Hi, the industrial and tunnel brigades keep asking us for the same thing: a tracked firefighting robot with a water cannon that goes in where they can't send people. It carries no pump or tank. It drags in two DN65 hoses with G 2 1/2 couplings, and has to throw 60 L/s with 10 bar at the couplings, as a straight jet or as fog. They want to aim from level to 70° up and 55° to either side. It must never throw itself over, even if the power dies mid-jet. The crew steers from outside, so they need to see the way and the fire, and get gas and air readings back.

It has to pass a 950 mm opening and stay under 1.9 m long with couplings, 1.5 m high and 450 kg. Two hours of driving, at least 1 m/s, a 25° ramp with 500 N of hose drag, and a 120 mm kerb. Electrics to IP65; expect hose water, embers and radiant heat. If it dies inside, we drag it out by either end, with up to 5 kN on the rope.

We'll build about 120 a year and I want each to cost us under €25,000. We have the usual special-vehicle workshop: machining, sheet metal, welding, paint and assembly, plus nearby suppliers for castings, forgings, extrusions, mouldings, rubber, gears, grinding, heat treatment and electronics. Buy in whatever is standard.

The designer's answer:

**What the jet does to a light vehicle**

The jet decides most of this machine. I expect the waterway to use up 3.5 of the 10 bar, an estimate to be tested. The remaining 6.5 bar give 36 m/s, so 60 kg/s push back with 2,160 N. I design for 2,500 N to cover surges.

With the nozzle's axis 748 mm above the floor, a level straight jet tips with 2,500 × 0.748 = 1,870 N m. A 380 kg robot resting on wheel rims 392 mm from its middle resists sideways with 380 × 9.81 × 0.392 = 1,460 N m. At the brief's limits, 450 kg and 950 mm wide, the figure is about 1,960 N m. That is 5% in hand, before the hull leans on its springs or stands on a ramp, so I don't build on it.

I limit the aim instead. At 30° up, part of the reaction presses the robot down. About the last axle it leaves 2,165 × 0.748 − 1,250 × 0.609 = 860 N m, against about 1,430 N m from the weight. Aimed square to one side it leaves 1,620 − 1,250 × 0.519 = 970 N m, against 1,460. Fog has 0.55 of the force. At 10° below level it would tip with 1,160 N m, too much on a slope, so the tilt ends at level, where fog tips with 1,030. The controller allows full fog from there and narrower patterns only from 30°. It raises both limits when the hull leans more than 5°.

A geared axis with a brake could sag if the brake failed. I choose worms with a lead angle of 4.8°, which lock themselves, so a power cut leaves the monitor in an aim that was already safe. A handwheel on the tilt could wind a straight jet down to level, where its 1,870 N m beat the weight's 1,430. So there is none, and the worms end inside their gear motors, where no tool grips them.

Weight is useful here: every 10 kg saved costs 38 N m of hold. An aluminium tub would cost more and hold less. The tub is therefore welded from S235, with 6 mm walls and a 3 mm belly.

**Getting the water to the middle**

A pipe over the deck would be easy to reach, but each 100 mm that it lifts the monitor adds 217 N m of tipping at 30°. I run the pipe through the tub, 255 mm above the floor, where the hoses also pull low. A cast Y-piece at the rear joins the two inlets. The pipe is 88.9 × 4 stainless tube with one bend, and a pedestal on the tub's rim holds it just below the monitor. There the jet at 30° bends it with 577 N m, or 27 MPa.

The monitor's neck rises, turns left, and a return bend brings the water back so that the jet lies in the plane of the pan axis. An outlet 100 mm to one side would be simpler, but would twist the pan drive with 217 N m at 30°. With the jet on both axes, the drives see only weight and friction. The tilting parts and their water, about 11 kg centred within 0.2 m, need at most 22 N m. On a 25° ramp, 25 kg set 0.2 m off the pan axis needs 21 N m. Each gear motor gives 4.5 N m × 52 × 0.41 = 96 N m, at 10°/s.

One swivel design serves both axes. Its two 80 × 110 × 16 bearings sit 43 mm apart. Even the forbidden level jet loads the upper pan bearing with 2,500 × 228 / 43 = 13.3 kN, before the worm's own push and the water's 4.5 kN of thrust along the axis; its static rating is 20 kN.

The elbows are sand-cast A356, with flanges and bosses cast on. At 120 a year, patterns pay and dies don't. In the nozzle, a 9.2 mm conical gap has its throat at the 64 mm bore, with 1,717 mm² of area. A 500 N actuator slides the outer sleeve 25 mm, forward for a jet and back for fog.

**Two drives in a 472 mm tub**

Both sprockets share one cross axis. Two motors with brakes, end to end, would fill 456 of the 472 mm before any gearbox. I lay the motors along the walls and use right-angle 25:1 gearboxes, which also leaves the middle free for the pipe.

At 120 rpm, ten 60 mm track pitches a turn give 1.2 m/s. On the ramp, 400 kg with water needs 1,660 N, and the hoses 500 N. At an effective radius of 95.5 mm that is 103 N m a side, or about 115 if the tracks roll with a resistance of 7% of the weight, against 130 N m rated and 330 N m peak. Skid turning at a grip of 0.7 asks about 67 N m a side. The keys bear 41 MPa at the rated torque and 105 MPa at the peak.

The inlets take 350 mm behind the tracks, so the length limit would allow tracks of 1.55 m. I stop at 1.29 m, because a longer contact drags more in turns. The front idler sits high, so a 120 mm kerb meets a run of track that slopes at about 56°.

**Wheels that follow rubble and take the jet**

Fixed road wheels would be cheaper, but on hoses and rubble a few of them would carry everything. I use five sprung bell cranks a side. Each carries its wheel on a 130 mm trailing leg, and a 58 mm leg presses a spring laid along the hull. A middle front station carries 35 N/mm × 13.5 mm × 56.9 / 72.7 = 370 N. The last two stations get 63 N/mm springs, because the jet loads them.

Pins and axles are held at both ends, by the tub and by a 6 mm side plate. Their thirteen bosses a side are welded in solid, then faced, drilled and tapped in one set-up, so that the plate fits despite weld distortion. The threads are blind, which keeps the tub tight. Arms are laser-cut S355 plates on a turned hub. Wheels are turned 6061 on sealed bearings. Tracks, dampers, gearboxes and motors are bought.

**Eyes, wiring and covers**

The column puts the camera's axis at 1.24 m, above the 1.13 m water-curtain sprinkler on the monitor. It also holds the radio and the gas and climate sensors. It stands behind the monitor, which costs some pan to the left.

The battery sits low and forward, balancing the drives. Motor drivers stand on the floor on either side of the pipe. All looms leave the tub through six keyed sockets in its rim. The monitor's loom hangs in a loop and wears a fire sleeve.

The red covers are folded 2 mm sheet and only shed water; the tub does the sealing. They come in two halves, each held by four screws, so either comes off with the monitor in place. Slots and shims take up the weldments' tolerance.

**Building it**

The tub is welded with its pipe, milled, leak tested and coated. Motors with their gearboxes and the electronics go in from above, shafts and sprockets from outside, and the lids close on foam gaskets. Then come the pan swivel, Y-piece and running gear. Each track is laid on with its idler off; the idler goes in with its axle run back, and the side plate follows. The monitor, rear body, column and hood finish the job. For service, the drive housing comes off without disturbing the gearbox.

**Check against the brief**

- Hoses: met, two DN65 couplings with G 2 1/2 threads.
- 60 L/s at 10 bar: to be tested, as it rests on the estimated loss in the waterway.
- Level to 70° up: missed for the straight jet, which is allowed only from 30°. Fog covers level to 80°. Even at your limits of weight and width, a level jet would have only 5% in hand to the side, and at this length it would throw the robot over backward, with 1,870 N m against 1,430 × 450 / 380 = 1,690. Will 30° do for your brigades, or shall I work out fold-out legs, which add weight and cost?
- 55° to each side: met, 65° left and 90° right.
- Never tips: holds by calculation up to 5° of lean; beyond that, to be tested. The lowest fog tips with 1,375 × 0.748 = 1,030 N m. On its springs the hull may rear by up to 5° under it; to be tested. The inclinometer rides on the hull, so it reads this together with the slope. With the centre of gravity taken high, at 0.4 m, a lean of 5° takes 380 × 9.81 × 0.4 × sin 5° = 130 N m off the weight's 1,430, and the 1,300 left still hold. On a 25° ramp, 20° beyond those 5, the lowest aims rise to at least 2 × 20 = 40° for fog and 30 + 20 = 50° for the jet. There they tip with at most 330 N m, against 1,430 × cos 25° − 630 = 670; also to be tested. So is whether the worms stay locked while the jet shakes them; if they creep, the gear motors need brakes.
- Sight and readings: met in equipment, with a pan-tilt camera, driving cameras front and rear, and gas and climate sensors. None of the cameras is thermal, so sight through smoke is not shown; it would take one that is. Radio reach indoors is to be tested.
- Opening of 950 mm: met, 844 over the pivot bolts, with the monitor pointing ahead. Length: met, about 1.65 m. Height: met, 1,306 mm.
- 450 kg: met on an estimate of 380 kg; to be weighed.
- Two hours: to be tested. 2,880 Wh / 1,400 W = 2.06 h leaves almost no reserve, and age and cold take more than that 3%. Unless the measured draw is well below 1,400 W, the battery must grow.
- 1 m/s: met, 1.2 m/s.
- Ramp with hoses: torque met, 115 of 130 N m a side; grip to be tested, as it needs 2,160 / 3,560 = 0.61. Kerb: to be tested. Both need the inlet elbows turned up by hand, as hanging ones strike the floor at about 15°.
- IP65 and heat: to be tested. The radio, aerials, sensor heads, status lamp and sprinkler valve still need a stated rating, and the heat that reaches the battery has to be worked out.
- Towing at 5 kN: the eyes hold by calculation, their welds are to be tested. If one eye takes it all, it shears at 21 MPa in front and 32 MPa at the rear, while S235 yields in shear only at 136.
- €25,000: not costed; that needs quotes for the bought parts. The steel tub, sand castings, shared swivel and bought drives serve it.

Three weak spots stay open. The brakes have no hand release, so a dead robot is dragged on locked tracks. At a grip of 0.7 that takes 4,150 N up the ramp, which leaves little of your 5 kN for hoses or a kerb, so a release within reach from outside has to be added. The monitor has no handwheel, so the crew can't aim it without power. The robot has no shut-off valve, so the pump operator controls the water. Can your brigades work with these last two?

The model that follows has no legs. Your answer on the straight jet decides whether they have to be added.

design.py (build123d, millimetres) builds the pieces and their assembly, and ends with product, the parts list, where each made piece names the folder of its shop programs. Its other words: bodies: what moves as one, the first standing still; joins: how the copies of a body hold; joints: a tree, each at 0 in the pose drawn; stops: copies that meet at the end of a range; loops: pins that close a linkage; couples: gears, screws, belts and cables; rolls: how it runs on the floor; springs: their two ends; cables: drawn only; order: each copy with the way it comes from, and how far; show: about six seconds of the product at work; along: threaded on before the wire is fixed; yearly: how many are made in a year; spec: the ratings, loads, sizes and flows of such a product; drives: what moves each axis; tools: tool points with their payload. Part 1 of 4:

FILE: design.py
"""Tracked firefighting robot, 60 L/s. x to its right, y forward, z up."""
from collections import namedtuple
from functools import cache
from math import acos, atan2, cos, degrees, hypot, pi, radians, sin, tan

from build123d import *


def polar(length, angle, start=(0, 0)):
    return (start[0] + length * cos(radians(angle)), start[1] + length * sin(radians(angle)))


SIDES = (-1, 1)  # left, right
TIGHT, SNUG = 0.008, 0.005  # on the radius of a k6 or N7 seat, and of a k5 seat under 20
Key = namedtuple("Key", "width height length shaft hub")  # DIN 6885 A, with the depths of its keyways
DRIVE_KEY, WHEEL_KEY, BRAKE_KEY, WORM_KEY = Key(10, 8, 70, 5, 3.3), Key(6, 6, 20, 3.5, 2.8), Key(5, 5, 16, 3, 2.3), Key(4, 4, 16, 2.5, 1.8)
KEY_TIGHT, SLIP = 0.02, 0.02  # P9 keyways in the shafts, and the play of a keyed hub

# ---- Tracks and wheels; points of the side view are (y, z)
TRACK_X, TRACK_W = 345, 150
BELT, TREAD, CORD = 14, 14, 7.5  # carcass, tread blocks, cord line above the inner face
LUGS, LUG_H, LUG_W = 48, 20, 34  # drive lugs
WHEEL_R, WHEEL_W, APPROACH = 60, 94, (434, 145)  # the approach wheel stands on a fixed axle
ROLLER_R, ROLLERS = 48, ((300, 384), (-70, 392))
IDLER_R, IDLER_W, IDLER = 84, 80, (533, 332)
SPROCKET_R, SPROCKET_W, SPROCKET, SPROCKET_TEETH = 88, 38, (-525, 245), 10
SPROCKET_HUB_D, SPROCKET_HUB_L = 62, 77
GUIDE_T, GUIDE_PCD, GUIDE_SCREWS, MUD_R, MUD_D = 4, 88, 5, 66, 14  # a ring on each face of the sprocket keeps the lugs in its gaps
GROOVE_W, GROOVE_R, TOOTH_DEEP, DISH = 50, 26, 23, 8  # room for the lugs and the sprocket, and the wheels' dished faces
WHEEL_BEARING = (20, 42, 12)  # 6004-2RS
TENSION_RANGE, TENSION_BLOCK = (-35, 10), 45  # 51 of slack to get the idler past the lugs, and 15 of take-up for the track's stretch
BLOCK_T, BLOCK_H, BLOCK_REACH, SPANNER_WINDOW, SHOE_DEEP = 12, 56, 18, (16, 38), 22

# ---- Christie suspension: five bell cranks a side. The arms trail, so that the rear wheels go back under the jet's push
STATIONS, STATION_PITCH, FIRST_STATION = 5, 177, 339
ARM, ARM_ANGLE = 130, 236
CRANK, CRANK_ANGLE = 58, 130
ARM_T, FORK_W, HUB_D, HUB_SHOULDER, PIN_D, COLLAR_D = 10, 120, 32, 35, 20, 25
JOURNAL_D, NIPPLE_ANGLE = PIN_D - 0.03, 300  # f7; the grease nipples point down and forward
POST_BOSS, POST_THREAD, POST_FOOT, POST_FLATS, EYE_POST = (36, 30, 24), (16, 1.5, 18), (30, 16), (27, 12), 26  # pins, posts and axles screw into blind bosses
SHOCK, EYE_D, EYE_W, EYE_WALL = 128, 20, 18, 4  # eye to eye under the robot's weight
Damper = namedtuple("Damper", "droop bump")  # its stroke out and in from there
FRONT_DAMPER, REAR_DAMPER = Damper(12, 23), Damper(6, 16)  # the wheels drop 13 and rise 37; the last two 7 and 24, which keeps them off the sprocket
BUMP_STOP, PISTON_D, PISTON_Z = 4, 26, (46, 54)
SHOCK_ANGLES = (43, 29, 29, 29, 29)  # the first is steeper, to let the idler run back
DAMPER_D, SEAT_AT, SEAT_T, SEAT_D, SEAT_STEP = 36, 16, 6, 70, 4  # M36 x 1.5: the seat's 34.4 bore passes the eye's 33.3
SPRING_L, SPRING_BORE, FRONT_STATIONS = 85, 51, 3
Coil = namedtuple("Coil", "wire turns sag")  # under the robot's weight; more than the droop, so that the spring stays seated
FRONT_COIL, REAR_COIL = Coil(7.5, 4.6, 13.5), Coil(8.5, 4, 7)  # 35 N/mm, and 63 at the last two stations, which take the jet; the ten wheels so carry 3.6 kN, the hull with its water
PLATE_X, PLATE_T, PLATE_HOLE, SIGHT_HOLE, KEY_HOLE, PIVOT_WASHER = 407, 6, 11, 12, 12, (10.5, 30, 2.5)  # outer side plate
TENSION_X = (260, PLATE_X + PLATE_T / 2)  # inside the track's edge, and in the side plate's own plane
PIVOT_Z = BELT + TREAD + WHEEL_R - polar(ARM, ARM_ANGLE)[1]
PIVOTS = [(FIRST_STATION - k * STATION_PITCH, PIVOT_Z) for k in range(STATIONS)]
AXLES = [polar(ARM, ARM_ANGLE, at) for at in PIVOTS]
CRANKS = [polar(CRANK, CRANK_ANGLE, at) for at in PIVOTS]
ANCHORS = [polar(SHOCK, angle, at) for angle, at in zip(SHOCK_ANGLES, CRANKS)]
FIXED_AXLES = [*ROLLERS, APPROACH]
POSTS = PIVOTS + ANCHORS + FIXED_AXLES
TRACK_PATH = [(*AXLES[-1], WHEEL_R), (*AXLES[0], WHEEL_R), (*APPROACH, WHEEL_R), (*IDLER, IDLER_R), *((*at, ROLLER_R) for at in ROLLERS), (*SPROCKET, SPROCKET_R)]

# ---- Tub
WALL_X, WALL_T, BELLY_T = 236, 6, 3
WALL_OUT = WALL_X + WALL_T
TUB_REAR, TUB_FRONT, FLOOR_Z, RIM_Z, RIM_T = -591, 560, 120, 312, 6
RIM_TOP = RIM_Z + RIM_T
BELLY = [(TUB_REAR, RIM_Z), (TUB_REAR, 175), (-535, FLOOR_Z), (480, FLOOR_Z), (TUB_FRONT, 215), (TUB_FRONT, RIM_Z)]
BULKHEAD_Y, BULKHEAD_T = 96, 5
BAYS = {"rear": (-560, -130), "front": (175, 529)}  # openings of the rim
BAY_X, LID_LAP, LID_T = 205, 25, 3
LID_FOAM, LID_GAP = 3, 2  # the gasket as cut, and as squeezed: washers in its holes take the screws' force
RAIL_T, RAIL_HOLES = 8, (90, 185)
RAILS = (-340, -170, 230, 420)
SHELF_FROM, SHELF_Y, SHELF_TOP = 490, 520, 248  # in the nose, under the front lid: fuses, contactor and charge diode
TOW_T, TOW_HOLE, REAR_EYE, VENT = 10, 22, (-585, 124), (-165, -50)
HULL_SOCKETS, HULL_SOCKET_Y = {"panel": -96, "pan": -48, "nose": 0, "column": 48, "monitor": 96, "charge": 205}, 126  # in the rim, over the front bay
SOCKET_THREAD, PLUG_THREAD, PLUG_TOP = 32, 26, 56  # the board's plugs, 25 wide at most, pass the sockets' holes
BULKHEAD_PORT, PORT_SIZE = (140, 275), (90, 50)  # cable way, x and z

# ---- Track drive
DRIVE_BEARING = (40, 80, 18)  # 6208
DRIVE_SEAL = (40, 62, 7.3)  # shaft, bore and depth of its seat
SHAFT_D, SHAFT_FROM, BEARING_X, BEARING_GAP = 35, 156, 244, 24  # the keys bear 41 MPa at the rated torque, and 105 at the peak
HOUSING_D, HOUSING_FLANGE, HOUSING_T, HOUSING_END, HOUSING_PILOT, HOUSING_PCD = 94, 130, 12, 316, 90, 110
HOUSING_RING = 122  # step for an O-ring of 2.5, outside the screws
GEARBOX, GEARBOX_L, GEAR_RATIO = 120, 150, 25
GEARBOX_PCD, GEARBOX_PILOT = 145, 2.5  # it has its own screws, and shares the wall's hole with the housing
MOTOR_X, MOTOR_FACE, MOTOR, MOTOR_L, MOTOR_PCD, MOTOR_SOCKET = 142, 90, 110, 185, 130, 68
BRAKE_D, BRAKE_L, BRAKE_PCD = 103, 43, 90

# ---- Red body
SHIM_PACK, SHIM_SIZE, BODY_SLOT = 4, 25, (13, 7)  # the covers stand clear of the tub's walls: shims take up the weldments' widths, and slots their lengths
BODY_X, SKIN, SEAM = WALL_X - SHIM_PACK, 2, 1.5  # two covers, parted at the foot of the hood and across the monitor
NOSE_Y, HOOD_Z, DECK_Z, SHOULDER_Y, APRON_Y = 568, 555, 518, -545, -600
HOOD = [(SHOULDER_Y, 424), (SHOULDER_Y, 472), (-500, DECK_Z), (-40, DECK_Z), (10, HOOD_Z), (505, HOOD_Z), (NOSE_Y, 536), (NOSE_Y, RIM_TOP)]
REAR_PANEL = [(APRON_Y, 145), (APRON_Y, 320), (SHOULDER_Y, 424)]
WINDOW_X, POD_X, POD_CAMERA_Z = 80, 100, 494
CONTROL_PITCH, CONTROL_UP = 96, 67
COVER_X, COVER_Y, COVER_Z, COVER_DEEP = 150, (-62, 485), 585, 72
COVER_PORT = (112, -20)
SKIRT_Z = RIM_TOP + 7  # the covers' sides end above the rim's weld and the lids
BODY_SCREWS, BODY_SCREW_Z = (-330, -160, 60, 430), 347
LAMP_X, LAMP_Z = 140, 490
AERIAL_X, AERIAL_Y, STATUS_LAMP = 190, -412, (-195, -474)
PANEL_HOLE = 22.5  # IEC 60947-5-1 fitting

# ---- Column and camera
COLUMN, COLUMN_Y, COLUMN_TOP, COLUMN_PLATE = 190, -312, 1083, 6
COLUMN_BOLTS, COLUMN_PORT, COLUMN_SEAT = 60, 40, 8
HATCH_X, HATCH_TOP, HATCH_PITCH, HATCH_ROWS = 78, 1058, 127, 5
HATCH_FOAM, HATCH_GAP = 1.5, 1  # the gasket as cut, and as squeezed down to its washers
SENSOR_Z = (894, 822)
RADIO_Z, RADIO_BOLTS, RADIO_FOOT = 760, (50, 75), 10
DISC_AERIAL = (70, -70)  # from the column's middle
CAMERA_D, CAMERA_PAD, CAMERA_BASE, CAMERA_AXIS, CAMERA_H, CAMERA_PCD, CAMERA_TURN = 115, 22, 66, 156, 223, 80, 148

# ---- Waterway
FEED_D, FEED_WALL, FEED_Z, FEED_R = 88.9, 4, 255, 140  # DN80 tube
FLANGE_D, FLANGE_BOLTS = 148, (30, 59)
CAST_FLANGE, Y_FLANGE, FLANGE_HUB, HUB_STEP = 15, 14, 108, 3  # cast on, and machined on both faces down to the hub
PILOT_D, PILOT_H, FACE_SEAL_D, FACE_SEAL_DEEP = 95, 4, 102.4, 2.4  # the swivels' pilots, and the recess of the O-ring round them
NIPPLE_PILOT, LOOP_PILOT, JOINT_DEEP = 72, 89, 4  # spigots of the four welded joints
INLET_FLANGE, INLET_CORNER, INLET_T, INLET_RUBBER, INLET_GAP = (150, 112), 18, 14, 2, 1.6  # the gasket as cut, and as squeezed
PEDESTAL, PEDESTAL_H, PEDESTAL_CAP = (100, 200, 4), 84, 6  # hollow section; it ends where the pipe runs straight, and leaves the seat's underside free
MONITOR_SEAT_T, FEED_SET_BACK, FEED_PORT = 18, 6, 102  # both flanges slip on the pipe, with a fillet of 4 behind and another on its end, short of what is milled
PIPE_D, BIG_PIPE_D, PIPE_WALL = 80, 96, 7
Y_TRUNK, Y_BRANCH, Y_ANGLE, DROOP = 52, 130, 26, 30
NIPPLE_THREAD, NIPPLE_PITCH, NIPPLE_COLLAR, NIPPLE_L, NIPPLE_BORE = 75.1, 2.309, 12, 38, 64  # G2 1/2 A to ISO 228, 55 degrees
VALVE_STRAIGHT, VALVE_TAIL, COUPLING_THREAD, COUPLING_L = 48, 72, 18, 105
VALVE_NUT, WASHER_RUBBER, WASHER_GAP = 34, 3, 2.4  # the thread's face washer as bought, and as squeezed when the nut is home
HOSE_D = 70

# ---- Monitor
MONITOR_Y, PAN_Z, NECK_Z, NECK_R, NECK_X = 40, 542, 875, 60, -174
LOOP_R, LOOP_LEAN = 90, 45
TILT = polar(2 * LOOP_R, -LOOP_LEAN, (MONITOR_Y, NECK_Z))
ELEVATION, ELBOW_R, ELBOW_L, ELBOW_FACE = 35, 48, 112, 64
PAN_RANGE, TILT_RANGE = (-90, 65), (-35, 45)  # to the left, the column is in the way of the return bend; the tilt ends at level
SPRINKLER_X, PORT_THREAD = -135, 16
BOSS_D, BOSS_H, BOSS_TAPER, PORT_SEAL, PORT_DEEP = 30, 12, 25, 1.5, 17  # cast bosses, their bonded seals, and the fittings' thread
GAUGE_Z, GAUGE_L = 665, 52  # pressure transmitter on the neck
DRAIN_ANGLE, DRAIN_LEAN = 238, 20
BLEED_X, BLEED_LEAN, BLEED_THREAD = -125, 40, 10  # lets air in at the top, so that the drains run
BOX_Z, BOX_X, BOX_BOLTS = 812, 45, (24, 66)

# ---- Worm swivel, the same for pan and tilt; z runs with the water from the wheel's middle
MODULE, WHEEL_TEETH, WORM_D, WHEEL_FACE = 2, 52, 24, 16
LEAD_ANGLE = degrees(atan2(MODULE, WORM_D))
WORM_LEAD = pi * MODULE / cos(radians(LEAD_ANGLE))
WHEEL_D = MODULE * WHEEL_TEETH / cos(radians(LEAD_ANGLE))
WORM_Y = (WHEEL_D + WORM_D) / 2
SWIVEL_BEARING = (80, 110, 16)  # 61916, 20 kN static; a level jet puts 14 kN on it, and the water 4.5 kN of thrust
WORM_BEARING = (12, 32, 10)  # 7201, angular contact, for the worm's 2.2 kN of thrust
HUB_Z, CASE_Z, CAP_BACK, SPIGOT_Z = (-14, 13), (-21, 39), -53, (-50, 41, 51)
CAVITY_D, WORM_BLOCK, WORM_PILOT, END_BOLTS, CAP_BOLTS = 120, 68, 4, 14.5, (57, 33)
SPIGOT_BORE, NOSE_D, SEAL_Z = 66, 76, (-46.6, -42)
WEATHER_SEAL, WEEP_D, WEEP_Z, WEEP_ANGLE, STOP_DRAIN = (85, 100, 9), 4, -36, 135, 6
STOP_R, STOP_TRACK, STOP_ANGLES = 58, 182, ((180, 205), (315, 55))  # limit pins of pan and of tilt
STOP_PIN, STOP_HOLE, STOP_W, STOP_DEEP, END_BOLT_DEEP, CAP_BOLT_DEEP = (8, 16), 7.98, 10, 4.5, 14, 18
WORM_TOP, SEAT_MOUTH, SEAT_FLOOR = WORM_Y + 22, HUB_Z[1] - 2, HUB_Z[1] + SWIVEL_BEARING[2]
WORM_L, WORM_END, WORM_KEY_Z = 40, 93, 81  # it ends inside the gear motor, so that nobody can wind it by hand
GEAR_MOTOR_T, GEAR_MOTOR_OFFSET, GEAR_MOTOR_L = 26, 48, 60
TILT_X = -ELBOW_FACE - SPIGOT_Z[2]
SEAT_TOP = PAN_Z + CAP_BACK

# ---- Nozzle; z runs along the jet from the tilt axis
EAR_T, EAR_R = 6, 68
EAR_AT = ELBOW_L + NIPPLE_COLLAR
NOZZLE_FROM = EAR_AT + EAR_T + 0.5
NOZZLE_END, NOZZLE_D, LIP_R = 367, 90, 42  # its lip lies 1 inside the drawn-back sleeve, whose mouth so stays behind the fog's cone
OUTLET_THREAD, OUTLET_L, OUTLET_NOSE, VANE_T = (23, 42), 54, 72, 12
VANE_AT = ELBOW_L + OUTLET_L
FOG_ANGLE, THROAT, BAFFLE_R = 60, 9.2, 34  # half the fog's cone; 1720 mm2 pass 60 L/s with the 6.5 bar that the waterway leaves of 10
SLEEVE_FROM, SLEEVE_END, SLEEVE_D, SLEEVE_TRAVEL = 262, 368, 130, 25
SLEEVE_TAIL, SLEEVE_PCD, TEETH_PCD, TEETH_R = 114, 102, 120, (53, 46)  # the teeth's roots and tips; the tips comb 1.5 of the sheet's 6, and fill the cone with drops

# ---- Limits that the controller keeps, so that the jet can't throw the robot over
# The pump sets the pressure, so they hold wet or dry, and every aim that they allow stands the full jet: a stop or a loss of power leaves the worms locked in a safe one.
# Elevations count from the hull, as the tilt encoder reads them. The sleeve leaves fog only once the monitor is up, and the monitor comes down only once the sleeve is back.
JET_FORCE, FOG_SHARE = 2500, 0.55  # N, straight at 10 bar: 60 L/s at 36 m/s are 2160, and the rest is for surges; fog gives cos 60 of it, and a little more for the teeth
STRAIGHT_FROM = 30  # lowest elevation of any pattern but full fog: it tips with 860 N m backward and 980 sideways, and fog at level with 1030, against 1430
FREE_LEAN, STRAIGHT_RISE, FOG_RISE = 5, 1, 2  # each degree that the inclinometer reads beyond the first 5 raises the two lowest elevations by so much; the tracks wait for the monitor
# The stop button, a failed encoder or a failed inclinometer halts the tracks and draws the sleeve back to fog. The pressure transmitter is only the operator's gauge.

# ---- Electrics
BATTERY, HANDLE = (340, 250, 172), (120, 70, 120, 45)  # handles: x, and their pockets' width, length and depth
TERMINAL_X, TERMINAL, TERMINAL_Z = 90, (30, 26, 70), 127
BOARD, BOARD_T, BOARD_Z, STANDOFF_L = (160, 110), 2, 215, 8
BOARD_HOLES = [(x, y) for x in (-75, 0, 75) for y in (-50, 50)]
PLUGS = {"24 V": (68, -28), "contactor": (68, -8), "left brake": (68, 10), "drivers": (68, 28), "panel": (50, 44), "nose": (20, 44),
         "monitor": (-24, 44), "column": (-56, 44), "pan": (-68, 22), "right brake": (-68, 0), "12 V": (-68, -28), "level": (-42, -37)}  # Micro-Fit 3.0 headers on the board
CONVERTER_X, CONVERTER_Z, CONVERTER_BOLTS, LEVEL_Z = 155, 190, 44, 142
DRIVER, CONTACTOR, FUSE, DIODE = (116, 150, 36), (64, 46, 44), (64, 32, 30), (64, 32, 28)
CONVERTER, LEVEL, RADIO = (74, 74, 24), (64, 26, 22), (112, 130, 42)
SOCKET_L = 8
# Sockets: (angle of the face, place along it, height, diameter)
DRIVER_SOCKETS = {"motor": (90, 0, 20, 20), "encoder": (90, 28, 20, 12), "CAN": (90, -28, 20, 12), "plus": (270, 22, 20, 16), "minus": (270, -22, 20, 16),
                  "CAN left": (180, -50, 20, 12), "CAN right": (0, 50, 20, 12)}
CONTACTOR_SOCKETS = {"in": (0, 0, 22, 16), "left": (180, 0, 18, 16), "right": (180, 0, 35, 16), "coil": (270, 0, 34, 10)}
FUSE_SOCKETS = {"in": (270, 0, 19, 16), "out": (180, 0, 22, 14), "auxiliary": (270, 20, 19, 12), "charge": (0, 0, 20, 12)}
DIODE_SOCKETS = {"in": (0, 0, 20, 12), "out": (180, 0, 20, 12)}
CONVERTER_PINS = [(x, -26) for x in (-24, 0, 24)]  # sockets on the lid
RADIO_SOCKETS = {"loom": (270, 0, 24, 16), "whip": (270, 18, 24, 8), "stub": (270, -18, 24, 8), "rear camera": (270, 32, 24, 8), "camera": (90, 0, 24, 14), "disc": (90, -28, 24, 8), "sensors": (90, 28, 24, 10)}
BOX_SOCKETS, BOX_SOCKET_END = {"valve": (-38, 42), "tilt": (-38, 18), "loom": (0, 32), "sleeve": (38, 42), "gauge": (38, 18)}, 76  # x and height


# ======== Sketch helpers
def mirrored(x, y):
    return [(x, y), (-x, y), (-x, -y), (x, -y)]


def trimmed(a, b, c, by):
    """The two points that lie `by` from corner b toward a and toward c."""
    return [b + (p - b).normalized() * by for p in (a, c)]


def outline(corners, plane=Plane.XY, chamfers=False):
    """A closed outline. A third number at a corner is its radius, or its chamfer."""
    points, runs = [Vector(c[0], c[1]) for c in corners], []
    for k, corner in enumerate(corners):
        a, b, c = points[k - 1], points[k], points[(k + 1) % len(points)]
        size = corner[2] if len(corner) > 2 else 0
        half = radians((a - b).get_angle(c - b)) / 2
        if not size:
            runs.append([b])
        elif chamfers:
            runs.append(trimmed(a, b, c, size))
        else:
            start, end = trimmed(a, b, c, size / tan(half))
            runs.append([start, b + ((start + end) / 2 - b).normalized() * (size / sin(half) - size), end])
    with BuildSketch(plane) as sketch:
        with BuildLine():
            for before, run in zip(runs[-1:] + runs, runs):
                if (before[-1] - run[0]).length > 1e-6:
                    Line(before[-1], run[0])
                if len(run) == 2:
                    Line(*run)
                if len(run) == 3:
                    ThreePointArc(*run)
        make_face()
    return sketch.sketch


def section(*corners):
    """Half section of a turned piece: (radius, z) or (radius, z, chamfer)."""
    return outline(corners, Plane.XZ, chamfers=True)


def tangents(circles):
    """For circles in anticlockwise order, the direction in which a band leaves each, seen from its centre."""
    return [degrees(atan2(b[1] - a[1], b[0] - a[0]) - acos((a[2] - b[2]) / hypot(b[0] - a[0], b[1] - a[1]))) for a, b in zip(circles, circles[1:] + circles[:1])]


def wrapped(circles, grow=0):
    """The area inside a band drawn tight round circles (x, y, radius)."""
    leave = tangents(circles)
    with BuildSketch() as sketch:
        with BuildLine():
            for k, (x, y, r) in enumerate(circles):
                after = circles[(k + 1) % len(circles)]
                CenterArc((x, y), r + grow, leave[k - 1], (leave[k] - leave[k - 1]) % 360)
                Line(polar(r + grow, leave[k], (x, y)), polar(after[2] + grow, leave[k], after))
        make_face()
    return sketch.sketch


def inside(path, t):
    """The path moved t to its right."""
    points = [Vector(p) for p in path]
    normals = [Vector((b - a).Y, -(b - a).X).normalized() for a, b in zip(points, points[1:])]
    return [tuple(p + (m + n) * (t / (1 + m.dot(n))))[:2] for p, m, n in zip(points, normals[:1] + normals, normals + normals[-1:])]


def bent(path, t, radius, plane=Plane.YZ):
    """Section of a bent sheet: its outer face follows the path, and the metal lies to the right of it."""
    right = [(Vector(b) - Vector(a)).cross(Vector(c) - Vector(b)).Z < 0 for a, b, c in zip(path, path[1:], path[2:])]
    outer = [0, *(radius + t * turn for turn in right), 0]
    inner = [0, *(radius + t * (not turn) for turn in right), 0]
    return outline([(*p, r) for p, r in zip(path, outer)] + [(*p, r) for p, r in zip(inside(path, t), inner)][::-1], plane)


def tube(bore, outside, length, lead=0.5):
    with BuildPart() as part:
        revolve(section((bore / 2, 0, lead), (outside / 2, 0, lead), (outside / 2, length, lead), (bore / 2, length, lead)), Axis.Z)
    return part.part


def rod(d, start, end):
    """A round bar between two heights: the drill of a hole."""
    return Solid.make_cylinder(d / 2, abs(end - start), Plane.XY.offset(min(start, end)))


# ======== Running gear
def along_track(distance):
    """Point of the belt's inner face, and its outward direction, so far along the cord line from the middle of the sprocket's wrap."""
    leave, runs = tangents(TRACK_PATH), []
    for k in range(-1, len(TRACK_PATH) - 1):
        (y, z, r), after = TRACK_PATH[k], TRACK_PATH[k + 1]
        sweep = (leave[k] - leave[k - 1]) % 360
        start, end = Vector(polar(r, leave[k], (y, z))), Vector(polar(after[2], leave[k], after))
        runs += [(radians(sweep) * (r + CORD), lambda f, c=(y, z), r=r, a=leave[k - 1], s=sweep: (polar(r, a + f * s, c), a + f * s)),
                 ((end - start).length, lambda f, p=start, q=end, a=leave[k]: (tuple(p + (q - p) * f)[:2], a))]
    total = sum(length for length, _ in runs)
    left = (distance * total / LUGS + runs[0][0] / 2) % total
    for length, point in runs:
        if left <= length:
            return point(left / length)
        left -= length


def make_track():
    block_w, centre_w, sunk = 50, 44, 5
    lugs, between = ([Location(*along_track(k + shift)) for k in range(LUGS)] for shift in (0, 0.5))
    tread = outline([(BELT - sunk, -19), (BELT + TREAD + 1, -14), (BELT + TREAD + 1, 14), (BELT - sunk, 19)])
    lug = outline([(sunk, -14), (sunk, 14), (-LUG_H, 6), (-LUG_H, -6)])
    with BuildPart() as track:
        with BuildSketch():
            add(wrapped(TRACK_PATH, BELT))
            add(wrapped(TRACK_PATH), mode=Mode.SUBTRACT)
        extrude(amount=TRACK_W / 2, both=True)
        for places, start, width in ((lugs, -TRACK_W / 2, block_w), (between, -centre_w / 2, centre_w), (lugs, TRACK_W / 2 - block_w, block_w)):
            with BuildSketch(Plane.XY.offset(start)):
                with Locations(*places):
                    add(tread)
                add(wrapped(TRACK_PATH, BELT + TREAD), mode=Mode.INTERSECT)
            extrude(amount=width, dir=(0, 0, 1))
        with BuildSketch():
            with Locations(*lugs):
                add(lug)
        extrude(amount=LUG_W / 2, both=True)
    return track.part


def twin_wheel(radius, width):
    """Two rims with the lugs' groove between them, and a bearing seat in each dished face."""
    seat, face, hub = WHEEL_BEARING[1] / 2 - TIGHT, width / 2, width / 2 - DISH
    half = [(17, hub - WHEEL_BEARING[2]), (seat, hub - WHEEL_BEARING[2]), (seat, hub, 0.8), (radius - 18, hub), (radius - 10, face),
            (radius, face, 2), (radius, GROOVE_W / 2), (GROOVE_R + max(radius - WHEEL_R, 0), GROOVE_W / 2)]
    with BuildPart() as wheel:
        revolve(section(*half, *((c[0], -c[1], *c[2:]) for c in half[::-1])), Axis.Z)
    return wheel.part


def make_road_wheel():
    return twin_wheel(WHEEL_R, WHEEL_W)


def make_carrier_roller():
    return twin_wheel(ROLLER_R, WHEEL_W)


def make_idler():
    return twin_wheel(IDLER_R, IDLER_W)


def distance_tube(width):
    """Stands between a wheel's inner rings, so that the force which pushes the axle in doesn't go through the balls."""
    return tube(WHEEL_BEARING[0] + 0.5, 26, width - 2 * (DISH + WHEEL_BEARING[2]))


def make_wheel_distance_tube():
    return distance_tube(WHEEL_W)


def make_idler_distance_tube():
    return distance_tube(IDLER_W)


def sprocket_blank():
    bore, half, hub = SHAFT_D / 2, SPROCKET_W / 2, SPROCKET_HUB_D / 2
    with BuildPart() as blank:
        revolve(section((bore, SPROCKET_HUB_L - half, 0.8), (hub, SPROCKET_HUB_L - half, 1), (hub, half), (SPROCKET_R, half, 1), (SPROCKET_R, -half, 1), (bore, -half, 0.5)), Axis.Z)
    return blank.part


def tooth_gap():
    return outline([(SPROCKET_R + 2, -18), (SPROCKET_R + 2, 18), (SPROCKET_R - TOOTH_DEEP, 9, 9), (SPROCKET_R - TOOTH_DEEP, -9, 9)])


GUIDE_HOLES = [polar(GUIDE_PCD / 2, 180 / SPROCKET_TEETH + k * 360 / GUIDE_SCREWS) for k in range(GUIDE_SCREWS)]
GUIDE_DEEP = 16


def make_sprocket():
    half = SPROCKET_W / 2
    with BuildPart() as sprocket:
        add(sprocket_blank())
        with BuildSketch():
            with PolarLocations(0, SPROCKET_TEETH):
                add(tooth_gap())
            with Locations((SHAFT_D / 2, 0)):
                Rectangle(2 * DRIVE_KEY.hub, DRIVE_KEY.width)
        extrude(amount=SPROCKET_HUB_L, both=True, mode=Mode.SUBTRACT)
        with Locations(*GUIDE_HOLES):
            for face in SIDES:
                add(rod(6, face * half, face * (half - GUIDE_DEEP)), mode=Mode.SUBTRACT)  # M6
    return sprocket.part


def make_guide_ring():
    with BuildPart() as guide:
        with BuildSketch():
            Circle(SPROCKET_R - 1)
            Circle(SPROCKET_HUB_D / 2 + 0.5, mode=Mode.SUBTRACT)
            with Locations(*GUIDE_HOLES):
                Circle(3.3, mode=Mode.SUBTRACT)
            with PolarLocations(MUD_R, SPROCKET_TEETH):
                Circle(MUD_D / 2, mode=Mode.SUBTRACT)  # the lugs press mud out here
        extrude(amount=GUIDE_T)
    return guide.part


def arm_plate(hole, end):
    axle, crank = polar(ARM, ARM_ANGLE), polar(CRANK, CRANK_ANGLE)
    with BuildPart() as plate:
        with BuildSketch() as sketch:
            add(wrapped([(0, 0, 24), (*axle, end)]))
            add(wrapped([(0, 0, 24), (*crank, end)]))
            fillet(sketch.vertices().sort_by_distance(polar(30, (ARM_ANGLE + CRANK_ANGLE) / 2))[0], 12)
            Circle(HUB_D / 2 + 0.15, mode=Mode.SUBTRACT)
            with Locations(axle, crank):
                Circle(hole / 2, mode=Mode.SUBTRACT)
        extrude(amount=ARM_T)
    return plate.part


def make_inner_arm_plate():
    return arm_plate(COLLAR_D, 21)  # reamed


def make_outer_arm_plate():
    return arm_plate(10, 16)  # tapped M10


def make_arm_hub():
    """Its shoulders set the fork's gap."""
    r, shoulder = HUB_D / 2, HUB_SHOULDER / 2
    with BuildPart() as hub:
        revolve(section((11.5, 0, 0.8), (r, 0, 0.8), (r, ARM_T), (shoulder, ARM_T), (shoulder, FORK_W - ARM_T), (r, FORK_W - ARM_T), (r, FORK_W, 0.8), (11.5, FORK_W, 0.8)), Axis.Z)
        with Locations(Location((shoulder, 0, FORK_W / 2), (0, 90, 0))):
            Cylinder(3, HUB_SHOULDER / 2, mode=Mode.SUBTRACT)  # M6 for the grease nipple
    return hub.part


POST_X = WALL_OUT + POST_BOSS[2]
POST_L, PLATE_THREAD = PLATE_X - POST_X, 24
PIN_COLLAR, EYE_COLLAR, ROLLER_COLLAR = TRACK_X - FORK_W / 2 - 1.8 - POST_X, TRACK_X - EYE_W / 2 - 0.3 - POST_X, TRACK_X - WHEEL_W / 2 + DISH - POST_X


def boss_blank(stock=0):
    outside, pilot, length = POST_BOSS
    with BuildPart() as blank:
        revolve(section((0, -WALL_T), (pilot / 2, -WALL_T, 0.8), (pilot / 2, 0), (outside / 2, 0), (outside / 2, length + stock), (0, length + stock)), Axis.Z)
    return blank.part


def make_post_boss():
    """Welded solid into the tub's wall at z = 0. A side's thirteen are then faced and tapped in one set-up, to the side plate's pattern; the thread is blind, so the tub stays tight."""
    with BuildPart() as boss:
        add(boss_blank())
        add(rod(POST_THREAD[0], 0, POST_BOSS[2]), mode=Mode.SUBTRACT)
    return boss.part


def post_blank(collar_d, collar_to, stock=0):
    """Screwed into its boss at z = 0 with thread lock, and tapped M10 for the side plate."""
    (d, pitch, stud), (foot, foot_l), r = POST_THREAD, POST_FOOT, JOURNAL_D / 2 + stock
    relief, step = d / 2 - 0.75 * pitch, [(foot / 2, foot_l, 0.5), (collar_d / 2, foot_l)] * (collar_d < foot)
    with BuildPart() as blank:
        revolve(section((0, -stud), (d / 2, -stud, 1), (d / 2, -3), (relief, -3), (relief, 0), (foot / 2, 0), *step, (collar_d / 2, collar_to, 0.5), (r, collar_to),
                        (r, POST_L, 0.8 + stock), (5, POST_L), (5, POST_L - PLATE_THREAD), (0, POST_L - PLATE_THREAD)), Axis.Z)
    return blank.part


def post(collar_d, collar_to):
    flats, length = POST_FLATS
    with BuildPart() as part:
        add(post_blank(collar_d, collar_to))
        with BuildSketch():
            with GridLocations(0, flats + 10, 1, 2):
                Rectangle(40, 10)
        extrude(amount=length, mode=Mode.SUBTRACT)  # spanner flats
    return part.part


def make_pivot_pin():
    return post(POST_FOOT[0], PIN_COLLAR)


def make_shock_post():
    return post(EYE_POST, EYE_COLLAR)


def make_roller_axle():
    return post(EYE_POST, ROLLER_COLLAR)


def make_shock_spacer():
    return tube(EYE_D + 0.5, 26, PLATE_X - TRACK_X - EYE_W / 2 - 0.4)


def make_roller_spacer():
    return tube(PIN_D + 0.5, 26, PLATE_X - TRACK_X - WHEEL_W / 2 + DISH - 0.3)


def sleeve(neck_d, seat_w):
    """A dead axle. Its collar slides through the inner plate, and the screw draws it against the outer one, so the fork's gap needn't be exact."""
    collar, shoulder, length = COLLAR_D / 2 - 0.025, (FORK_W - seat_w) / 2, FORK_W - ARM_T
    with BuildPart() as part:
        revolve(section((5.25, 0), (collar, 0, 0.5), (collar, shoulder, 0.5), (neck_d / 2, shoulder), (neck_d / 2, length, 0.8), (5.25, length)), Axis.Z)
    return part.part


WHEEL_SEAT, EYE_SEAT = WHEEL_W - 2 * DISH + 0.3, EYE_W + 0.6  # with their end play


def make_wheel_sleeve():
    return sleeve(WHEEL_BEARING[0], WHEEL_SEAT)


def make_eye_sleeve():
    return sleeve(EYE_D - 0.05, EYE_SEAT)


def fork_spacer(seat_w):
    return tube(PIN_D + 0.5, 26, (FORK_W - seat_w) / 2 - ARM_T - 0.1)


def make_wheel_spacer():
    return fork_spacer(WHEEL_SEAT)


def make_eye_spacer():
    return fork_spacer(EYE_SEAT)


SEAT_HOLES = [(s * (SEAT_D + SPRING_BORE) / 4, 0) for s in SIDES]


def make_spring_seat():
    bore, step = DAMPER_D / 2, SPRING_BORE / 2 - 0.5
    with BuildPart() as seat:
        revolve(section((bore, 0, 0.5), (SEAT_D / 2, 0, 0.5), (SEAT_D / 2, SEAT_T, 0.5), (step, SEAT_T), (step, SEAT_T + SEAT_STEP, 0.5), (bore, SEAT_T + SEAT_STEP, 0.5)), Axis.Z)
        with Locations(*SEAT_HOLES):
            Hole(2)  # for a pin spanner
    return seat.part


def coil_spring(coil):
    with BuildPart() as spring:
        with BuildSketch():
            Circle(SPRING_BORE / 2 + coil.wire)
            Circle(SPRING_BORE / 2, mode=Mode.SUBTRACT)
        extrude(amount=SPRING_L)
    return spring.part


def make_spring():
    return coil_spring(FRONT_COIL)


def make_rear_spring():
    return coil_spring(REAR_COIL)


def damper_eye(z):
    with BuildPart() as eye:
        with BuildSketch(Plane.YZ):
            with Locations((0, z)):
                Circle(EYE_D / 2 + EYE_WALL)
                Circle(EYE_D / 2, mode=Mode.SUBTRACT)
        extrude(amount=EYE_W / 2, both=True)
    return eye.part


def arm_travel(k, damper):
    """Degrees that the arm of station k drops until its damper is open, and rises until it is shut."""
    y, z = (a - p for a, p in zip(ANCHORS[k], PIVOTS[k]))
    base = hypot(y, z)
    return [CRANK_ANGLE - degrees(atan2(z, y) + acos((CRANK ** 2 + base ** 2 - length ** 2) / (2 * CRANK * base))) for length in (SHOCK + damper.droop, SHOCK - damper.bump)]


DAMPER_TOP = SEAT_AT + SEAT_T + SPRING_L
BUMP_FACE = DAMPER_TOP - SEAT_STEP - BUMP_STOP


def damper_body(damper):
    """The piston tops out under its gland, and the bump stop meets its mouth."""
    mouth, gland, bore = BUMP_FACE - damper.bump, PISTON_Z[1] + damper.droop, PISTON_D / 2
    with BuildPart() as body:
        revolve(section((0, 11), (7, 11), (7, 14), (DAMPER_D / 2, 14, 1), (DAMPER_D / 2, mouth, 1), (5.05, mouth), (5.05, gland), (bore, gland), (bore, 18), (0, 18)), Axis.Z)
        add(damper_eye(0))
    return body.part


def make_damper_body():
    return damper_body(FRONT_DAMPER)


def make_rear_damper_body():
    return damper_body(REAR_DAMPER)


def make_damper_rod():
    step, under, piston = SPRING_BORE / 2 - 0.5, DAMPER_TOP - SEAT_STEP, PISTON_D / 2 - 0.05
    with BuildPart() as part:
        revolve(section((0, PISTON_Z[0]), (piston, PISTON_Z[0]), (piston, PISTON_Z[1]), (5, PISTON_Z[1]), (5, BUMP_FACE), (12, BUMP_FACE), (16, under), (step, under), (step, DAMPER_TOP),
                        (SEAT_D / 2, DAMPER_TOP), (SEAT_D / 2, DAMPER_TOP + 3), (7, DAMPER_TOP + 7), (7, SHOCK - 11), (0, SHOCK - 11)), Axis.Z)  # piston, rod, bump stop and spring cup
        add(damper_eye(SHOCK))
    return part.part


SHOE_X, TENSION_Y = TRACK_X + IDLER_W / 2 - DISH, IDLER[0] + TENSION_BLOCK


def make_idler_axle():
    collar, shoe, r = TRACK_X - IDLER_W / 2 + DISH - WALL_OUT, SHOE_X - WALL_OUT, PIN_D / 2
    end = shoe + SHOE_DEEP - 1
    with BuildPart() as axle:
        revolve(section((0, -WALL_T), (r, -WALL_T, 1), (r, 0.3), (13, 0.3, 0.5), (13, collar, 0.5), (r, collar), (r, shoe), (r - 0.05, shoe + 1), (r - 0.05, end, 1), (0, end)), Axis.Z)
        with BuildSketch(Plane.YZ):
            with Locations((0, TENSION_X[0] - WALL_OUT)):
                Circle(5)  # M10 for the inner tension screw
        extrude(amount=20, both=True, mode=Mode.SUBTRACT)
    return axle.part


def make_idler_shoe():
    """Slides in the side plate's slot on the outer tension screw, and goes over the axle's end as the plate goes on."""
    r, collar, end = PIN_D / 2, PLATE_X - SHOE_X - 0.3, TRACK_X + TRACK_W / 2 - SHOE_X
    with BuildPart() as shoe:
        revolve(section((0, SHOE_DEEP), (r, SHOE_DEEP), (r, 0, 0.8), (13, 0, 0.5), (13, collar, 0.5), (r, collar), (r, end, 1), (0, end)), Axis.Z)
        with BuildSketch(Plane.YZ):
            with Locations((0, TENSION_X[1] - SHOE_X)):
                Circle(5)  # M10
        extrude(amount=20, both=True, mode=Mode.SUBTRACT)
    return shoe.part


def make_tension_block():
    with BuildPart() as block:
        with BuildSketch():
            add(outline([(-BLOCK_REACH, -BLOCK_H / 2), (10, -BLOCK_H / 2, 3), (10, BLOCK_H / 2, 3), (-BLOCK_REACH, BLOCK_H / 2)]))
            Circle(5.25, mode=Mode.SUBTRACT)
        extrude(amount=BLOCK_T)
    return block.part


def make_tension_rib():
    """Backs the inner block on the tub's wall."""
    with BuildPart() as rib:
        extrude(outline([(0, 0), (BLOCK_REACH + 8, 0), (BLOCK_REACH + 8, 8, 4), (6, 80, 3), (0, 80)]), WALL_T, dir=(0, 0, 1))
    return rib.part


def idler_slot():
    with BuildSketch() as slot:
        with Locations((IDLER[0] + sum(TENSION_RANGE) / 2, IDLER[1])):
            SlotCenterToCenter(TENSION_RANGE[1] - TENSION_RANGE[0], PIN_D + 0.3)
    return slot.sketch


def make_side_plate():
    """Its nose is a fork, which the outer tension block bridges."""
    low, high, top = PIVOT_Z - 24, ANCHORS[1][1] + 22, IDLER[1] + BLOCK_H / 2
    ears = [c for (y, z), before in zip(ROLLERS, (top, high)) for c in ((y + 48, before, 20), (y + 20, z + 20, 16), (y - 20, z + 20, 16), (y - 54, high, 20))]
    with BuildPart() as plate:
        with BuildSketch():
            add(outline([(PIVOTS[-1][0] - 48, low, 24), (PIVOTS[0][0] + 10, low, 30), (APPROACH[0] + 14, APPROACH[1] - 40, 22), (IDLER[0] - 10, IDLER[1] - 40, 30), (TENSION_Y, top - BLOCK_H),
                         (TENSION_Y, top), *ears, (PIVOTS[-1][0] - 60, high, 20)]))
            with Locations(*POSTS):
                Circle(PLATE_HOLE / 2, mode=Mode.SUBTRACT)
            with Locations(*CRANKS):
                Circle(SIGHT_HOLE / 2, mode=Mode.SUBTRACT)  # the crank's screw shows in it when the spring seat is set to ride height
            with Locations((BODY_SCREWS[-1], BODY_SCREW_Z)):
                Circle(KEY_HOLE / 2, mode=Mode.SUBTRACT)  # passes the hood's screw and its key
            add(idler_slot(), mode=Mode.SUBTRACT)
            with Locations((TENSION_Y, IDLER[1])):
                Rectangle(2 * TENSION_BLOCK, 11, mode=Mode.SUBTRACT)  # way of the screw
                RectangleRounded(2 * SPANNER_WINDOW[0], SPANNER_WINDOW[1], 4, mode=Mode.SUBTRACT)  # room for the lock nut's spanner
        extrude(amount=PLATE_T)
    return plate.part


# ======== Track drive; z runs outward along the shaft, from the robot's middle
BEARINGS_X = (BEARING_X, BEARING_X + DRIVE_BEARING[2] + BEARING_GAP)
SEAT_END = BEARINGS_X[1] + DRIVE_BEARING[2]
HUB_END = TRACK_X - SPROCKET_W / 2 + SPROCKET_HUB_L
SHAFT_KEYS = (SHAFT_FROM + 5 + DRIVE_KEY.length / 2, HUB_END - 4 - DRIVE_KEY.length / 2)
SHAFT_END, SHAFT_COLLAR = HUB_END - 1, 47


def make_drive_housing():
    seat, pilot, seal = DRIVE_BEARING[1] / 2 - TIGHT, HOUSING_PILOT / 2, DRIVE_SEAL[1] / 2
    with BuildPart() as housing:
        revolve(section((seat, -3, 1), (pilot, -3, 0.8), (pilot, 0), (HOUSING_RING / 2, 0), (HOUSING_RING / 2, 2), (HOUSING_FLANGE / 2, 2, 0.5), (HOUSING_FLANGE / 2, HOUSING_T, 1), (HOUSING_D / 2, HOUSING_T),
                        (HOUSING_D / 2, HOUSING_END - WALL_OUT, 4), (seal, HOUSING_END - WALL_OUT, 0.8), (seal, HOUSING_END - WALL_OUT - DRIVE_SEAL[2]),
                        (seal - 2, HOUSING_END - WALL_OUT - DRIVE_SEAL[2]), (seal - 2, SEAT_END - WALL_OUT + 2), (seat - 4, SEAT_END - WALL_OUT + 2),
                        (seat - 4, SEAT_END - WALL_OUT + 0.3), (seat, SEAT_END - WALL_OUT + 0.3)), Axis.Z)
        with PolarLocations(HOUSING_PCD / 2, 6):
            Hole(4.5)
    return housing.part


def parallel_key(radius, z, key):
    """As it lies in a shaft, on its +x side."""
    with BuildPart() as room:
        with BuildSketch(Plane.YZ.offset(radius - key.shaft)):
            with Locations((0, z)):
                SlotOverall(key.length, key.width, rotation=90)
        extrude(amount=key.height)
    return room.part


def keyway(radius, z, key):
    return parallel_key(radius, z, key._replace(width=key.width - KEY_TIGHT))


SHAFT_SEATS = [(SHAFT_D - SLIP, SHAFT_FROM, BEARING_X - 3), (DRIVE_BEARING[0] + 2 * TIGHT, BEARING_X - 3, BEARINGS_X[0] + DRIVE_BEARING[2]),
               (DRIVE_BEARING[0] + 2 * TIGHT, BEARINGS_X[1], TRACK_X - SPROCKET_W / 2), (SHAFT_D - SLIP, TRACK_X - SPROCKET_W / 2, SHAFT_END)]  # ground: diameter, from, to


def shaft_blank(stock=0):
    r, seat, collar = SHAFT_SEATS[0][0] / 2 + stock, SHAFT_SEATS[1][0] / 2 + stock, (SHAFT_SEATS[1][2], SHAFT_SEATS[2][1])
    with BuildPart() as blank:
        revolve(section((0, SHAFT_FROM), (r, SHAFT_FROM, 1 + stock), (r, BEARING_X - 3), (seat, BEARING_X - 3, 1 + stock), (seat, collar[0]), (SHAFT_COLLAR / 2, collar[0], 0.5), (SHAFT_COLLAR / 2, collar[1], 0.5),
                        (seat, collar[1]), (seat, TRACK_X - SPROCKET_W / 2, 0.5 + stock), (r, TRACK_X - SPROCKET_W / 2), (r, SHAFT_END, 1 + stock),
                        (5, SHAFT_END), (5, SHAFT_END - 24), (0, SHAFT_END - 24)), Axis.Z)
    return blank.part


def make_drive_shaft():
    with BuildPart() as shaft:
        add(shaft_blank())
        for z in SHAFT_KEYS:
            add(keyway(SHAFT_D / 2, z, DRIVE_KEY), mode=Mode.SUBTRACT)
    return shaft.part


def make_end_washer():
    return tube(10.5, 48, 5)


def gearbox_frame(z=0):
    """The motor's axis in the gearbox, whose x points forward."""
    return Plane(origin=(z, 0, MOTOR_X), x_dir=(0, 1, 0), z_dir=(1, 0, 0))


def make_gearbox_case():
    ring = 42
    with BuildPart() as case:
        with BuildSketch(Plane.XY.offset(WALL_X - GEARBOX_L)):
            RectangleRounded(GEARBOX, GEARBOX, 12)
        extrude(amount=GEARBOX_L - ring)  # bevel stage
        revolve(section((0, WALL_X - ring), (GEARBOX / 2 - 4, WALL_X - ring), (GEARBOX / 2 - 4, WALL_X - 20), (GEARBOX / 2 + 2, WALL_X - 20), (GEARBOX / 2 + 2, WALL_X),
                        (HOUSING_PILOT / 2, WALL_X), (HOUSING_PILOT / 2, WALL_X + GEARBOX_PILOT, 0.6), (DRIVE_BEARING[1] / 2 - 0.02, WALL_X + GEARBOX_PILOT),
                        (DRIVE_BEARING[1] / 2 - 0.02, BEARING_X, 0.6), (36, BEARING_X), (36, WALL_X), (0, WALL_X)), Axis.Z)  # planetary stage and pilots
        with BuildSketch(Plane.XY.offset(WALL_X)):
            RectangleRounded(GEARBOX, GEARBOX, 12)
        extrude(amount=-20)  # flange
        with BuildSketch(gearbox_frame(GEARBOX / 2)):
            RectangleRounded(MOTOR, MOTOR, 8)
        extrude(amount=MOTOR_FACE - GEARBOX / 2)  # motor adapter
        add(rod(54.2, MOTOR_X - 20.2, WALL_X - 9.8), mode=Mode.SUBTRACT)
        add(rod(50.2, MOTOR_X, WALL_X), mode=Mode.SUBTRACT)
        with Locations(gearbox_frame()):
            add(rod(32.2, 28, MOTOR_FACE - 15.8), mode=Mode.SUBTRACT)
            add(rod(28.2, 28, MOTOR_FACE), mode=Mode.SUBTRACT)
        with BuildSketch(gearbox_frame(MOTOR_FACE)):
            Circle(47.5)
        extrude(amount=-5, mode=Mode.SUBTRACT)
        with BuildSketch(gearbox_frame(MOTOR_FACE)):
            with PolarLocations(MOTOR_PCD / 2, 4, 45):
                Circle(4)
        extrude(amount=-20, mode=Mode.SUBTRACT)
        with BuildSketch(Plane.XY.offset(WALL_X)):
            with PolarLocations(HOUSING_PCD / 2, 6):
                Circle(4)
            with PolarLocations(GEARBOX_PCD / 2, 4, 45):
                Circle(4)
        extrude(amount=-16, mode=Mode.SUBTRACT)
    return case.part


def make_gearbox_output():
    with BuildPart() as hub:
        revolve(section((0, MOTOR_X - 20), (27, MOTOR_X - 20), (27, WALL_X - 10), (25, WALL_X - 10), (25, WALL_X - 0.5), (SHAFT_D / 2, WALL_X - 0.5, 1), (SHAFT_D / 2, SHAFT_FROM - 1), (0, SHAFT_FROM - 1)), Axis.Z)
        with BuildSketch(Plane.XY.offset(SHAFT_FROM)):
            with Locations((SHAFT_D / 2, 0)):
                Rectangle(2 * DRIVE_KEY.hub, DRIVE_KEY.width)
        extrude(amount=GEARBOX_L, mode=Mode.SUBTRACT)
    return hub.part


def make_gearbox_input():
    with BuildPart() as pinion:
        revolve(section((0, 28.2), (16, 28.2), (16, MOTOR_FACE - 16), (14, MOTOR_FACE - 16), (14, MOTOR_FACE - 6), (9.5, MOTOR_FACE - 6, 0.5), (9.5, MOTOR_FACE - 42), (0, MOTOR_FACE - 42)), Axis.Z)
        with Locations((9.5, 0, MOTOR_FACE)):
            Box(2 * WHEEL_KEY.hub, WHEEL_KEY.width, 84, mode=Mode.SUBTRACT)
    return pinion.part


def make_motor_stator():
    with BuildPart() as motor:
        with BuildSketch():
            RectangleRounded(MOTOR, MOTOR, 8)
            with PolarLocations(MOTOR_PCD / 2, 4, 45):
                Circle(4.5, mode=Mode.SUBTRACT)
        extrude(amount=12)
        with BuildSketch(Plane.XY.offset(12)):
            Rectangle(MOTOR, MOTOR)
            Rectangle(MOTOR + 2, MOTOR + 2, rotation=45, mode=Mode.INTERSECT)
        extrude(amount=MOTOR_L - 12)
        add(rod(94.96, -4, 0))  # pilot
        with Locations((0, MOTOR_SOCKET)):
            with Locations((0, -2, MOTOR_L - 40)):
                Box(28, 28, 30)
            add(rod(21, MOTOR_L - 30, MOTOR_L - 5))  # angled power socket
        revolve(section((0, -4), (10.1, -4), (10.1, 24), (31, 24), (31, MOTOR_L - 24), (7.1, MOTOR_L - 24), (7.1, MOTOR_L), (0, MOTOR_L)), Axis.Z, mode=Mode.SUBTRACT)
        with Locations((0, 0, MOTOR_L)):
            with PolarLocations(BRAKE_PCD / 2, 3, 90):
                Hole(2.5, 14)
    return motor.part


def make_motor_rotor():
    with BuildPart() as rotor:
        revolve(section((0, -40), (9.5 - SLIP / 2, -40, 0.5), (9.5 - SLIP / 2, -4), (10, -4), (10, 24.2), (30.3, 24.2), (30.3, MOTOR_L - 24.2), (7, MOTOR_L - 24.2), (7, MOTOR_L + BRAKE_L + 14), (0, MOTOR_L + BRAKE_L + 14)), Axis.Z)
        add(parallel_key(9.5, -24, WHEEL_KEY))
        add(parallel_key(7, MOTOR_L + 10, BRAKE_KEY))
    return rotor.part


def make_brake_body():
    with BuildPart() as brake:
        revolve(section((15.3, 7.2), (BRAKE_D / 2, 7.2), (BRAKE_D / 2, BRAKE_L, 1), (8, BRAKE_L), (8, 21), (15.3, 21)), Axis.Z)
        with PolarLocations(BRAKE_PCD / 2, 3, 90):
            add(rod(9, 0, 7.2))
            Hole(2.65)
        with Locations((0, 0, BRAKE_L)):
            with PolarLocations(23, 2):
                Hole(2, 10)
    return brake.part

def make_brake_disc():
    with BuildPart() as disc:
        revolve(section((7 + SLIP / 2, 0.1), (39, 0.1), (39, 7.1), (15, 7.1), (15, 20), (7 + SLIP / 2, 20)), Axis.Z)
        with Locations((7, 0)):
            Box(2 * BRAKE_KEY.hub, BRAKE_KEY.width, 60, mode=Mode.SUBTRACT)
    return disc.part


def make_encoder():
    with BuildPart() as encoder:
        with BuildSketch():
            SlotOverall(56, 20)
        extrude(amount=3)
        add(rod(38, 0, 20))
        add(rod(14.4, 0, 15), mode=Mode.SUBTRACT)
        with PolarLocations(23, 2):
            Hole(2.2)
    return encoder.part


# ======== Tub
def lid_screws(bay):
    rear, front = BAYS[bay]
    x, inset = BAY_X + LID_LAP / 2, LID_LAP / 2
    return [(x * (2 * i / 3 - 1), rear - inset + (front - rear + LID_LAP) * k / 3) for i in range(4) for k in range(4) if {i, k} & {0, 3}]


def make_tub_wall():
    nose, top, lip = TENSION_Y + BLOCK_T, BODY_SCREW_Z + 13, SKIRT_Z + 8
    ears = [c for y, z in ROLLERS for c in ((y + 44, top, 10), (y + 24, z + 26, 16), (y - 24, z + 26, 16), (y - 44, top, 10))]
    y, z = REAR_EYE
    with BuildPart() as wall:
        with BuildSketch():
            add(outline([(TUB_REAR - 6, 168, 20), (y - 24, z + 16, 20), (y - 24, z - 24, 23), (y + 20, z - 24, 20), (y + 52, FLOOR_Z - 6, 20), (*inside(BELLY[:5], 6)[3], 6), (TUB_FRONT + 6, 212, 6),
                         (TUB_FRONT + 6, IDLER[1] - 44, 6), (nose, IDLER[1] - BLOCK_H / 2 - 4, 6), (nose, top), *ears, (BODY_SCREWS[0] - 20, top, 10), (BODY_SCREWS[0] - 90, lip, 10), (TUB_REAR - 6, lip, 4)]))
            with Locations(REAR_EYE):
                Circle(TOW_HOLE / 2, mode=Mode.SUBTRACT)  # a dead robot is dragged out backward by these
            with Locations(*POSTS):
                Circle(POST_BOSS[1] / 2 + 0.15, mode=Mode.SUBTRACT)
            with Locations(*((y, BODY_SCREW_Z) for y in BODY_SCREWS)):
                SlotOverall(*BODY_SLOT, mode=Mode.SUBTRACT)
            with Locations(SPROCKET):
                Circle(HOUSING_PILOT / 2 + 0.2, mode=Mode.SUBTRACT)
                with PolarLocations(HOUSING_PCD / 2, 6):
                    Circle(4.5, mode=Mode.SUBTRACT)
                with PolarLocations(GEARBOX_PCD / 2, 4, 45):
                    Circle(4.5, mode=Mode.SUBTRACT)
            add(idler_slot(), mode=Mode.SUBTRACT)
        extrude(amount=WALL_T)
    return wall.part


def make_tub_belly():
    with BuildPart() as belly:
        extrude(bent(BELLY[::-1], BELLY_T, 4), WALL_X, both=True)
        with Locations(Location((0, TUB_REAR, FEED_Z), (90, 0, 0))):
            Cylinder(FEED_PORT / 2, 20, mode=Mode.SUBTRACT)  # bares the fillet behind the feed flange
    return belly.part


def make_tub_rim():
    with BuildPart() as rim:
        with BuildSketch():
            add(outline([(-WALL_X, TUB_REAR), (WALL_X, TUB_REAR), (WALL_X, TUB_FRONT), (-WALL_X, TUB_FRONT)]))
            for bay, (rear, front) in BAYS.items():
                with Locations((0, (rear + front) / 2)):
                    RectangleRounded(2 * BAY_X, front - rear, 10, mode=Mode.SUBTRACT)
                with Locations(*lid_screws(bay)):
                    Circle(3, mode=Mode.SUBTRACT)  # M6
            RectangleRounded(PEDESTAL[0] - 2 * PEDESTAL[2], PEDESTAL[1] - 4 * PEDESTAL[2], 4, mode=Mode.SUBTRACT)
            with Locations(VENT):
                Circle(10, mode=Mode.SUBTRACT)  # M20 x 1.5
            with Locations(*((x, HULL_SOCKET_Y) for x in HULL_SOCKETS.values())):
                Circle(SOCKET_THREAD / 2, mode=Mode.SUBTRACT)  # M32 x 1.5
        extrude(amount=RIM_T)
    return rim.part


def lid(bay, thickness, opening=False):
    rear, front = BAYS[bay]
    with BuildPart() as part:
        with BuildSketch():
            with Locations((0, (rear + front) / 2)):
                RectangleRounded(2 * (BAY_X + LID_LAP), front - rear + 2 * LID_LAP, 12)
                if opening:
                    RectangleRounded(2 * BAY_X, front - rear, 10, mode=Mode.SUBTRACT)
            with Locations(*lid_screws(bay)):
                Circle(6.1 if opening else 3.5, mode=Mode.SUBTRACT)
        extrude(amount=thickness)
    return part.part


def make_rear_lid():
    return lid("rear", LID_T)


def make_front_lid():
    return lid("front", LID_T)


def make_rear_gasket():
    return lid("rear", LID_FOAM, True)


def make_front_gasket():
    return lid("front", LID_FOAM, True)


def bulkhead_sketch():
    """x across and y up, with the corners cut back for the tub's welds."""
    floor = FLOOR_Z + BELLY_T
    with BuildSketch() as sketch:
        add(outline([(-WALL_X, floor, 10), (WALL_X, floor, 10), (WALL_X, RIM_Z, 10), (-WALL_X, RIM_Z, 10)], chamfers=True))
        with Locations(*((s * BULKHEAD_PORT[0], BULKHEAD_PORT[1]) for s in SIDES)):
            SlotOverall(*PORT_SIZE, mode=Mode.SUBTRACT)
    return sketch.sketch


def make_port_grommet():
    """Its rim stands on z = 0."""
    with BuildPart() as grommet:
        for grow, amount in ((8, 3), (0.08, -BULKHEAD_T - 1)):
            with BuildSketch():
                SlotOverall(*(size + grow for size in PORT_SIZE))
                SlotOverall(*(size - 5 for size in PORT_SIZE), mode=Mode.SUBTRACT)
            extrude(amount=amount)
    return grommet.part


def make_rear_bulkhead():
    with BuildPart() as bulkhead:
        with BuildSketch():
            add(bulkhead_sketch())
            with Locations((0, FEED_Z + 50)):
                SlotCenterToCenter(100, FEED_D + 2, rotation=90, mode=Mode.SUBTRACT)  # saddle of the feed pipe
        extrude(amount=BULKHEAD_T)
    return bulkhead.part


def make_front_bulkhead():
    with BuildPart() as bulkhead:
        with BuildSketch():
            add(bulkhead_sketch())
            with Locations((0, BOARD_Z)):
                with Locations(*BOARD_HOLES):
                    Circle(1.5, mode=Mode.SUBTRACT)  # M3
            with Locations(*((x + s * CONVERTER_BOLTS, z) for x, z in ((-CONVERTER_X, CONVERTER_Z), (CONVERTER_X, CONVERTER_Z), (0, LEVEL_Z)) for s in SIDES)):
                Circle(2, mode=Mode.SUBTRACT)  # M4
        extrude(amount=BULKHEAD_T)
    return bulkhead.part


def make_floor_rail():
    with BuildPart() as rail:
        with BuildSketch():
            RectangleRounded(2 * BAY_X, 25, 3)
            with Locations(*((s * x, 0) for s in SIDES for x in RAIL_HOLES)):
                Circle(3, mode=Mode.SUBTRACT)  # M6
        extrude(amount=RAIL_T)
    return rail.part


def make_switch_shelf():
    front = TUB_FRONT - BELLY_T
    with BuildPart() as shelf:
        with BuildSketch():
            add(outline([(-WALL_X, SHELF_FROM), (WALL_X, SHELF_FROM), (WALL_X, front, 10), (-WALL_X, front, 10)], chamfers=True))
            with Locations(*((k * RAIL_MIDDLE + s * RAIL_SPAN, SHELF_Y) for k in (-1, 0, 1) for s in SIDES)):
                Circle(3, mode=Mode.SUBTRACT)  # M6
        extrude(amount=RAIL_T)
    return shelf.part


def make_towing_eye():
    with BuildPart() as eye:
        with BuildSketch():
            add(outline([(0, -32), (50, -20, 16), (50, 20, 16), (0, 32)]))
            with Locations((27, 0)):
                Circle(TOW_HOLE / 2, mode=Mode.SUBTRACT)
        extrude(amount=TOW_T)
    return eye.part


def make_pedestal():
    width, length, wall = PEDESTAL
    with BuildPart() as pedestal:
        with BuildSketch():
            RectangleRounded(width, length, 2 * wall)
            RectangleRounded(width - 2 * wall, length - 2 * wall, wall, mode=Mode.SUBTRACT)
        extrude(amount=PEDESTAL_H)
    return pedestal.part


def make_pedestal_cap():
    """Closes the pedestal round the feed pipe, and takes the jet's push from it."""
    width, length, wall = PEDESTAL
    with BuildPart() as cap:
        with BuildSketch():
            RectangleRounded(width, length, 2 * wall)
            with Locations((0, MONITOR_Y)):
                Circle(FEED_D / 2 + 0.15, mode=Mode.SUBTRACT)
        extrude(amount=PEDESTAL_CAP)
    return cap.part
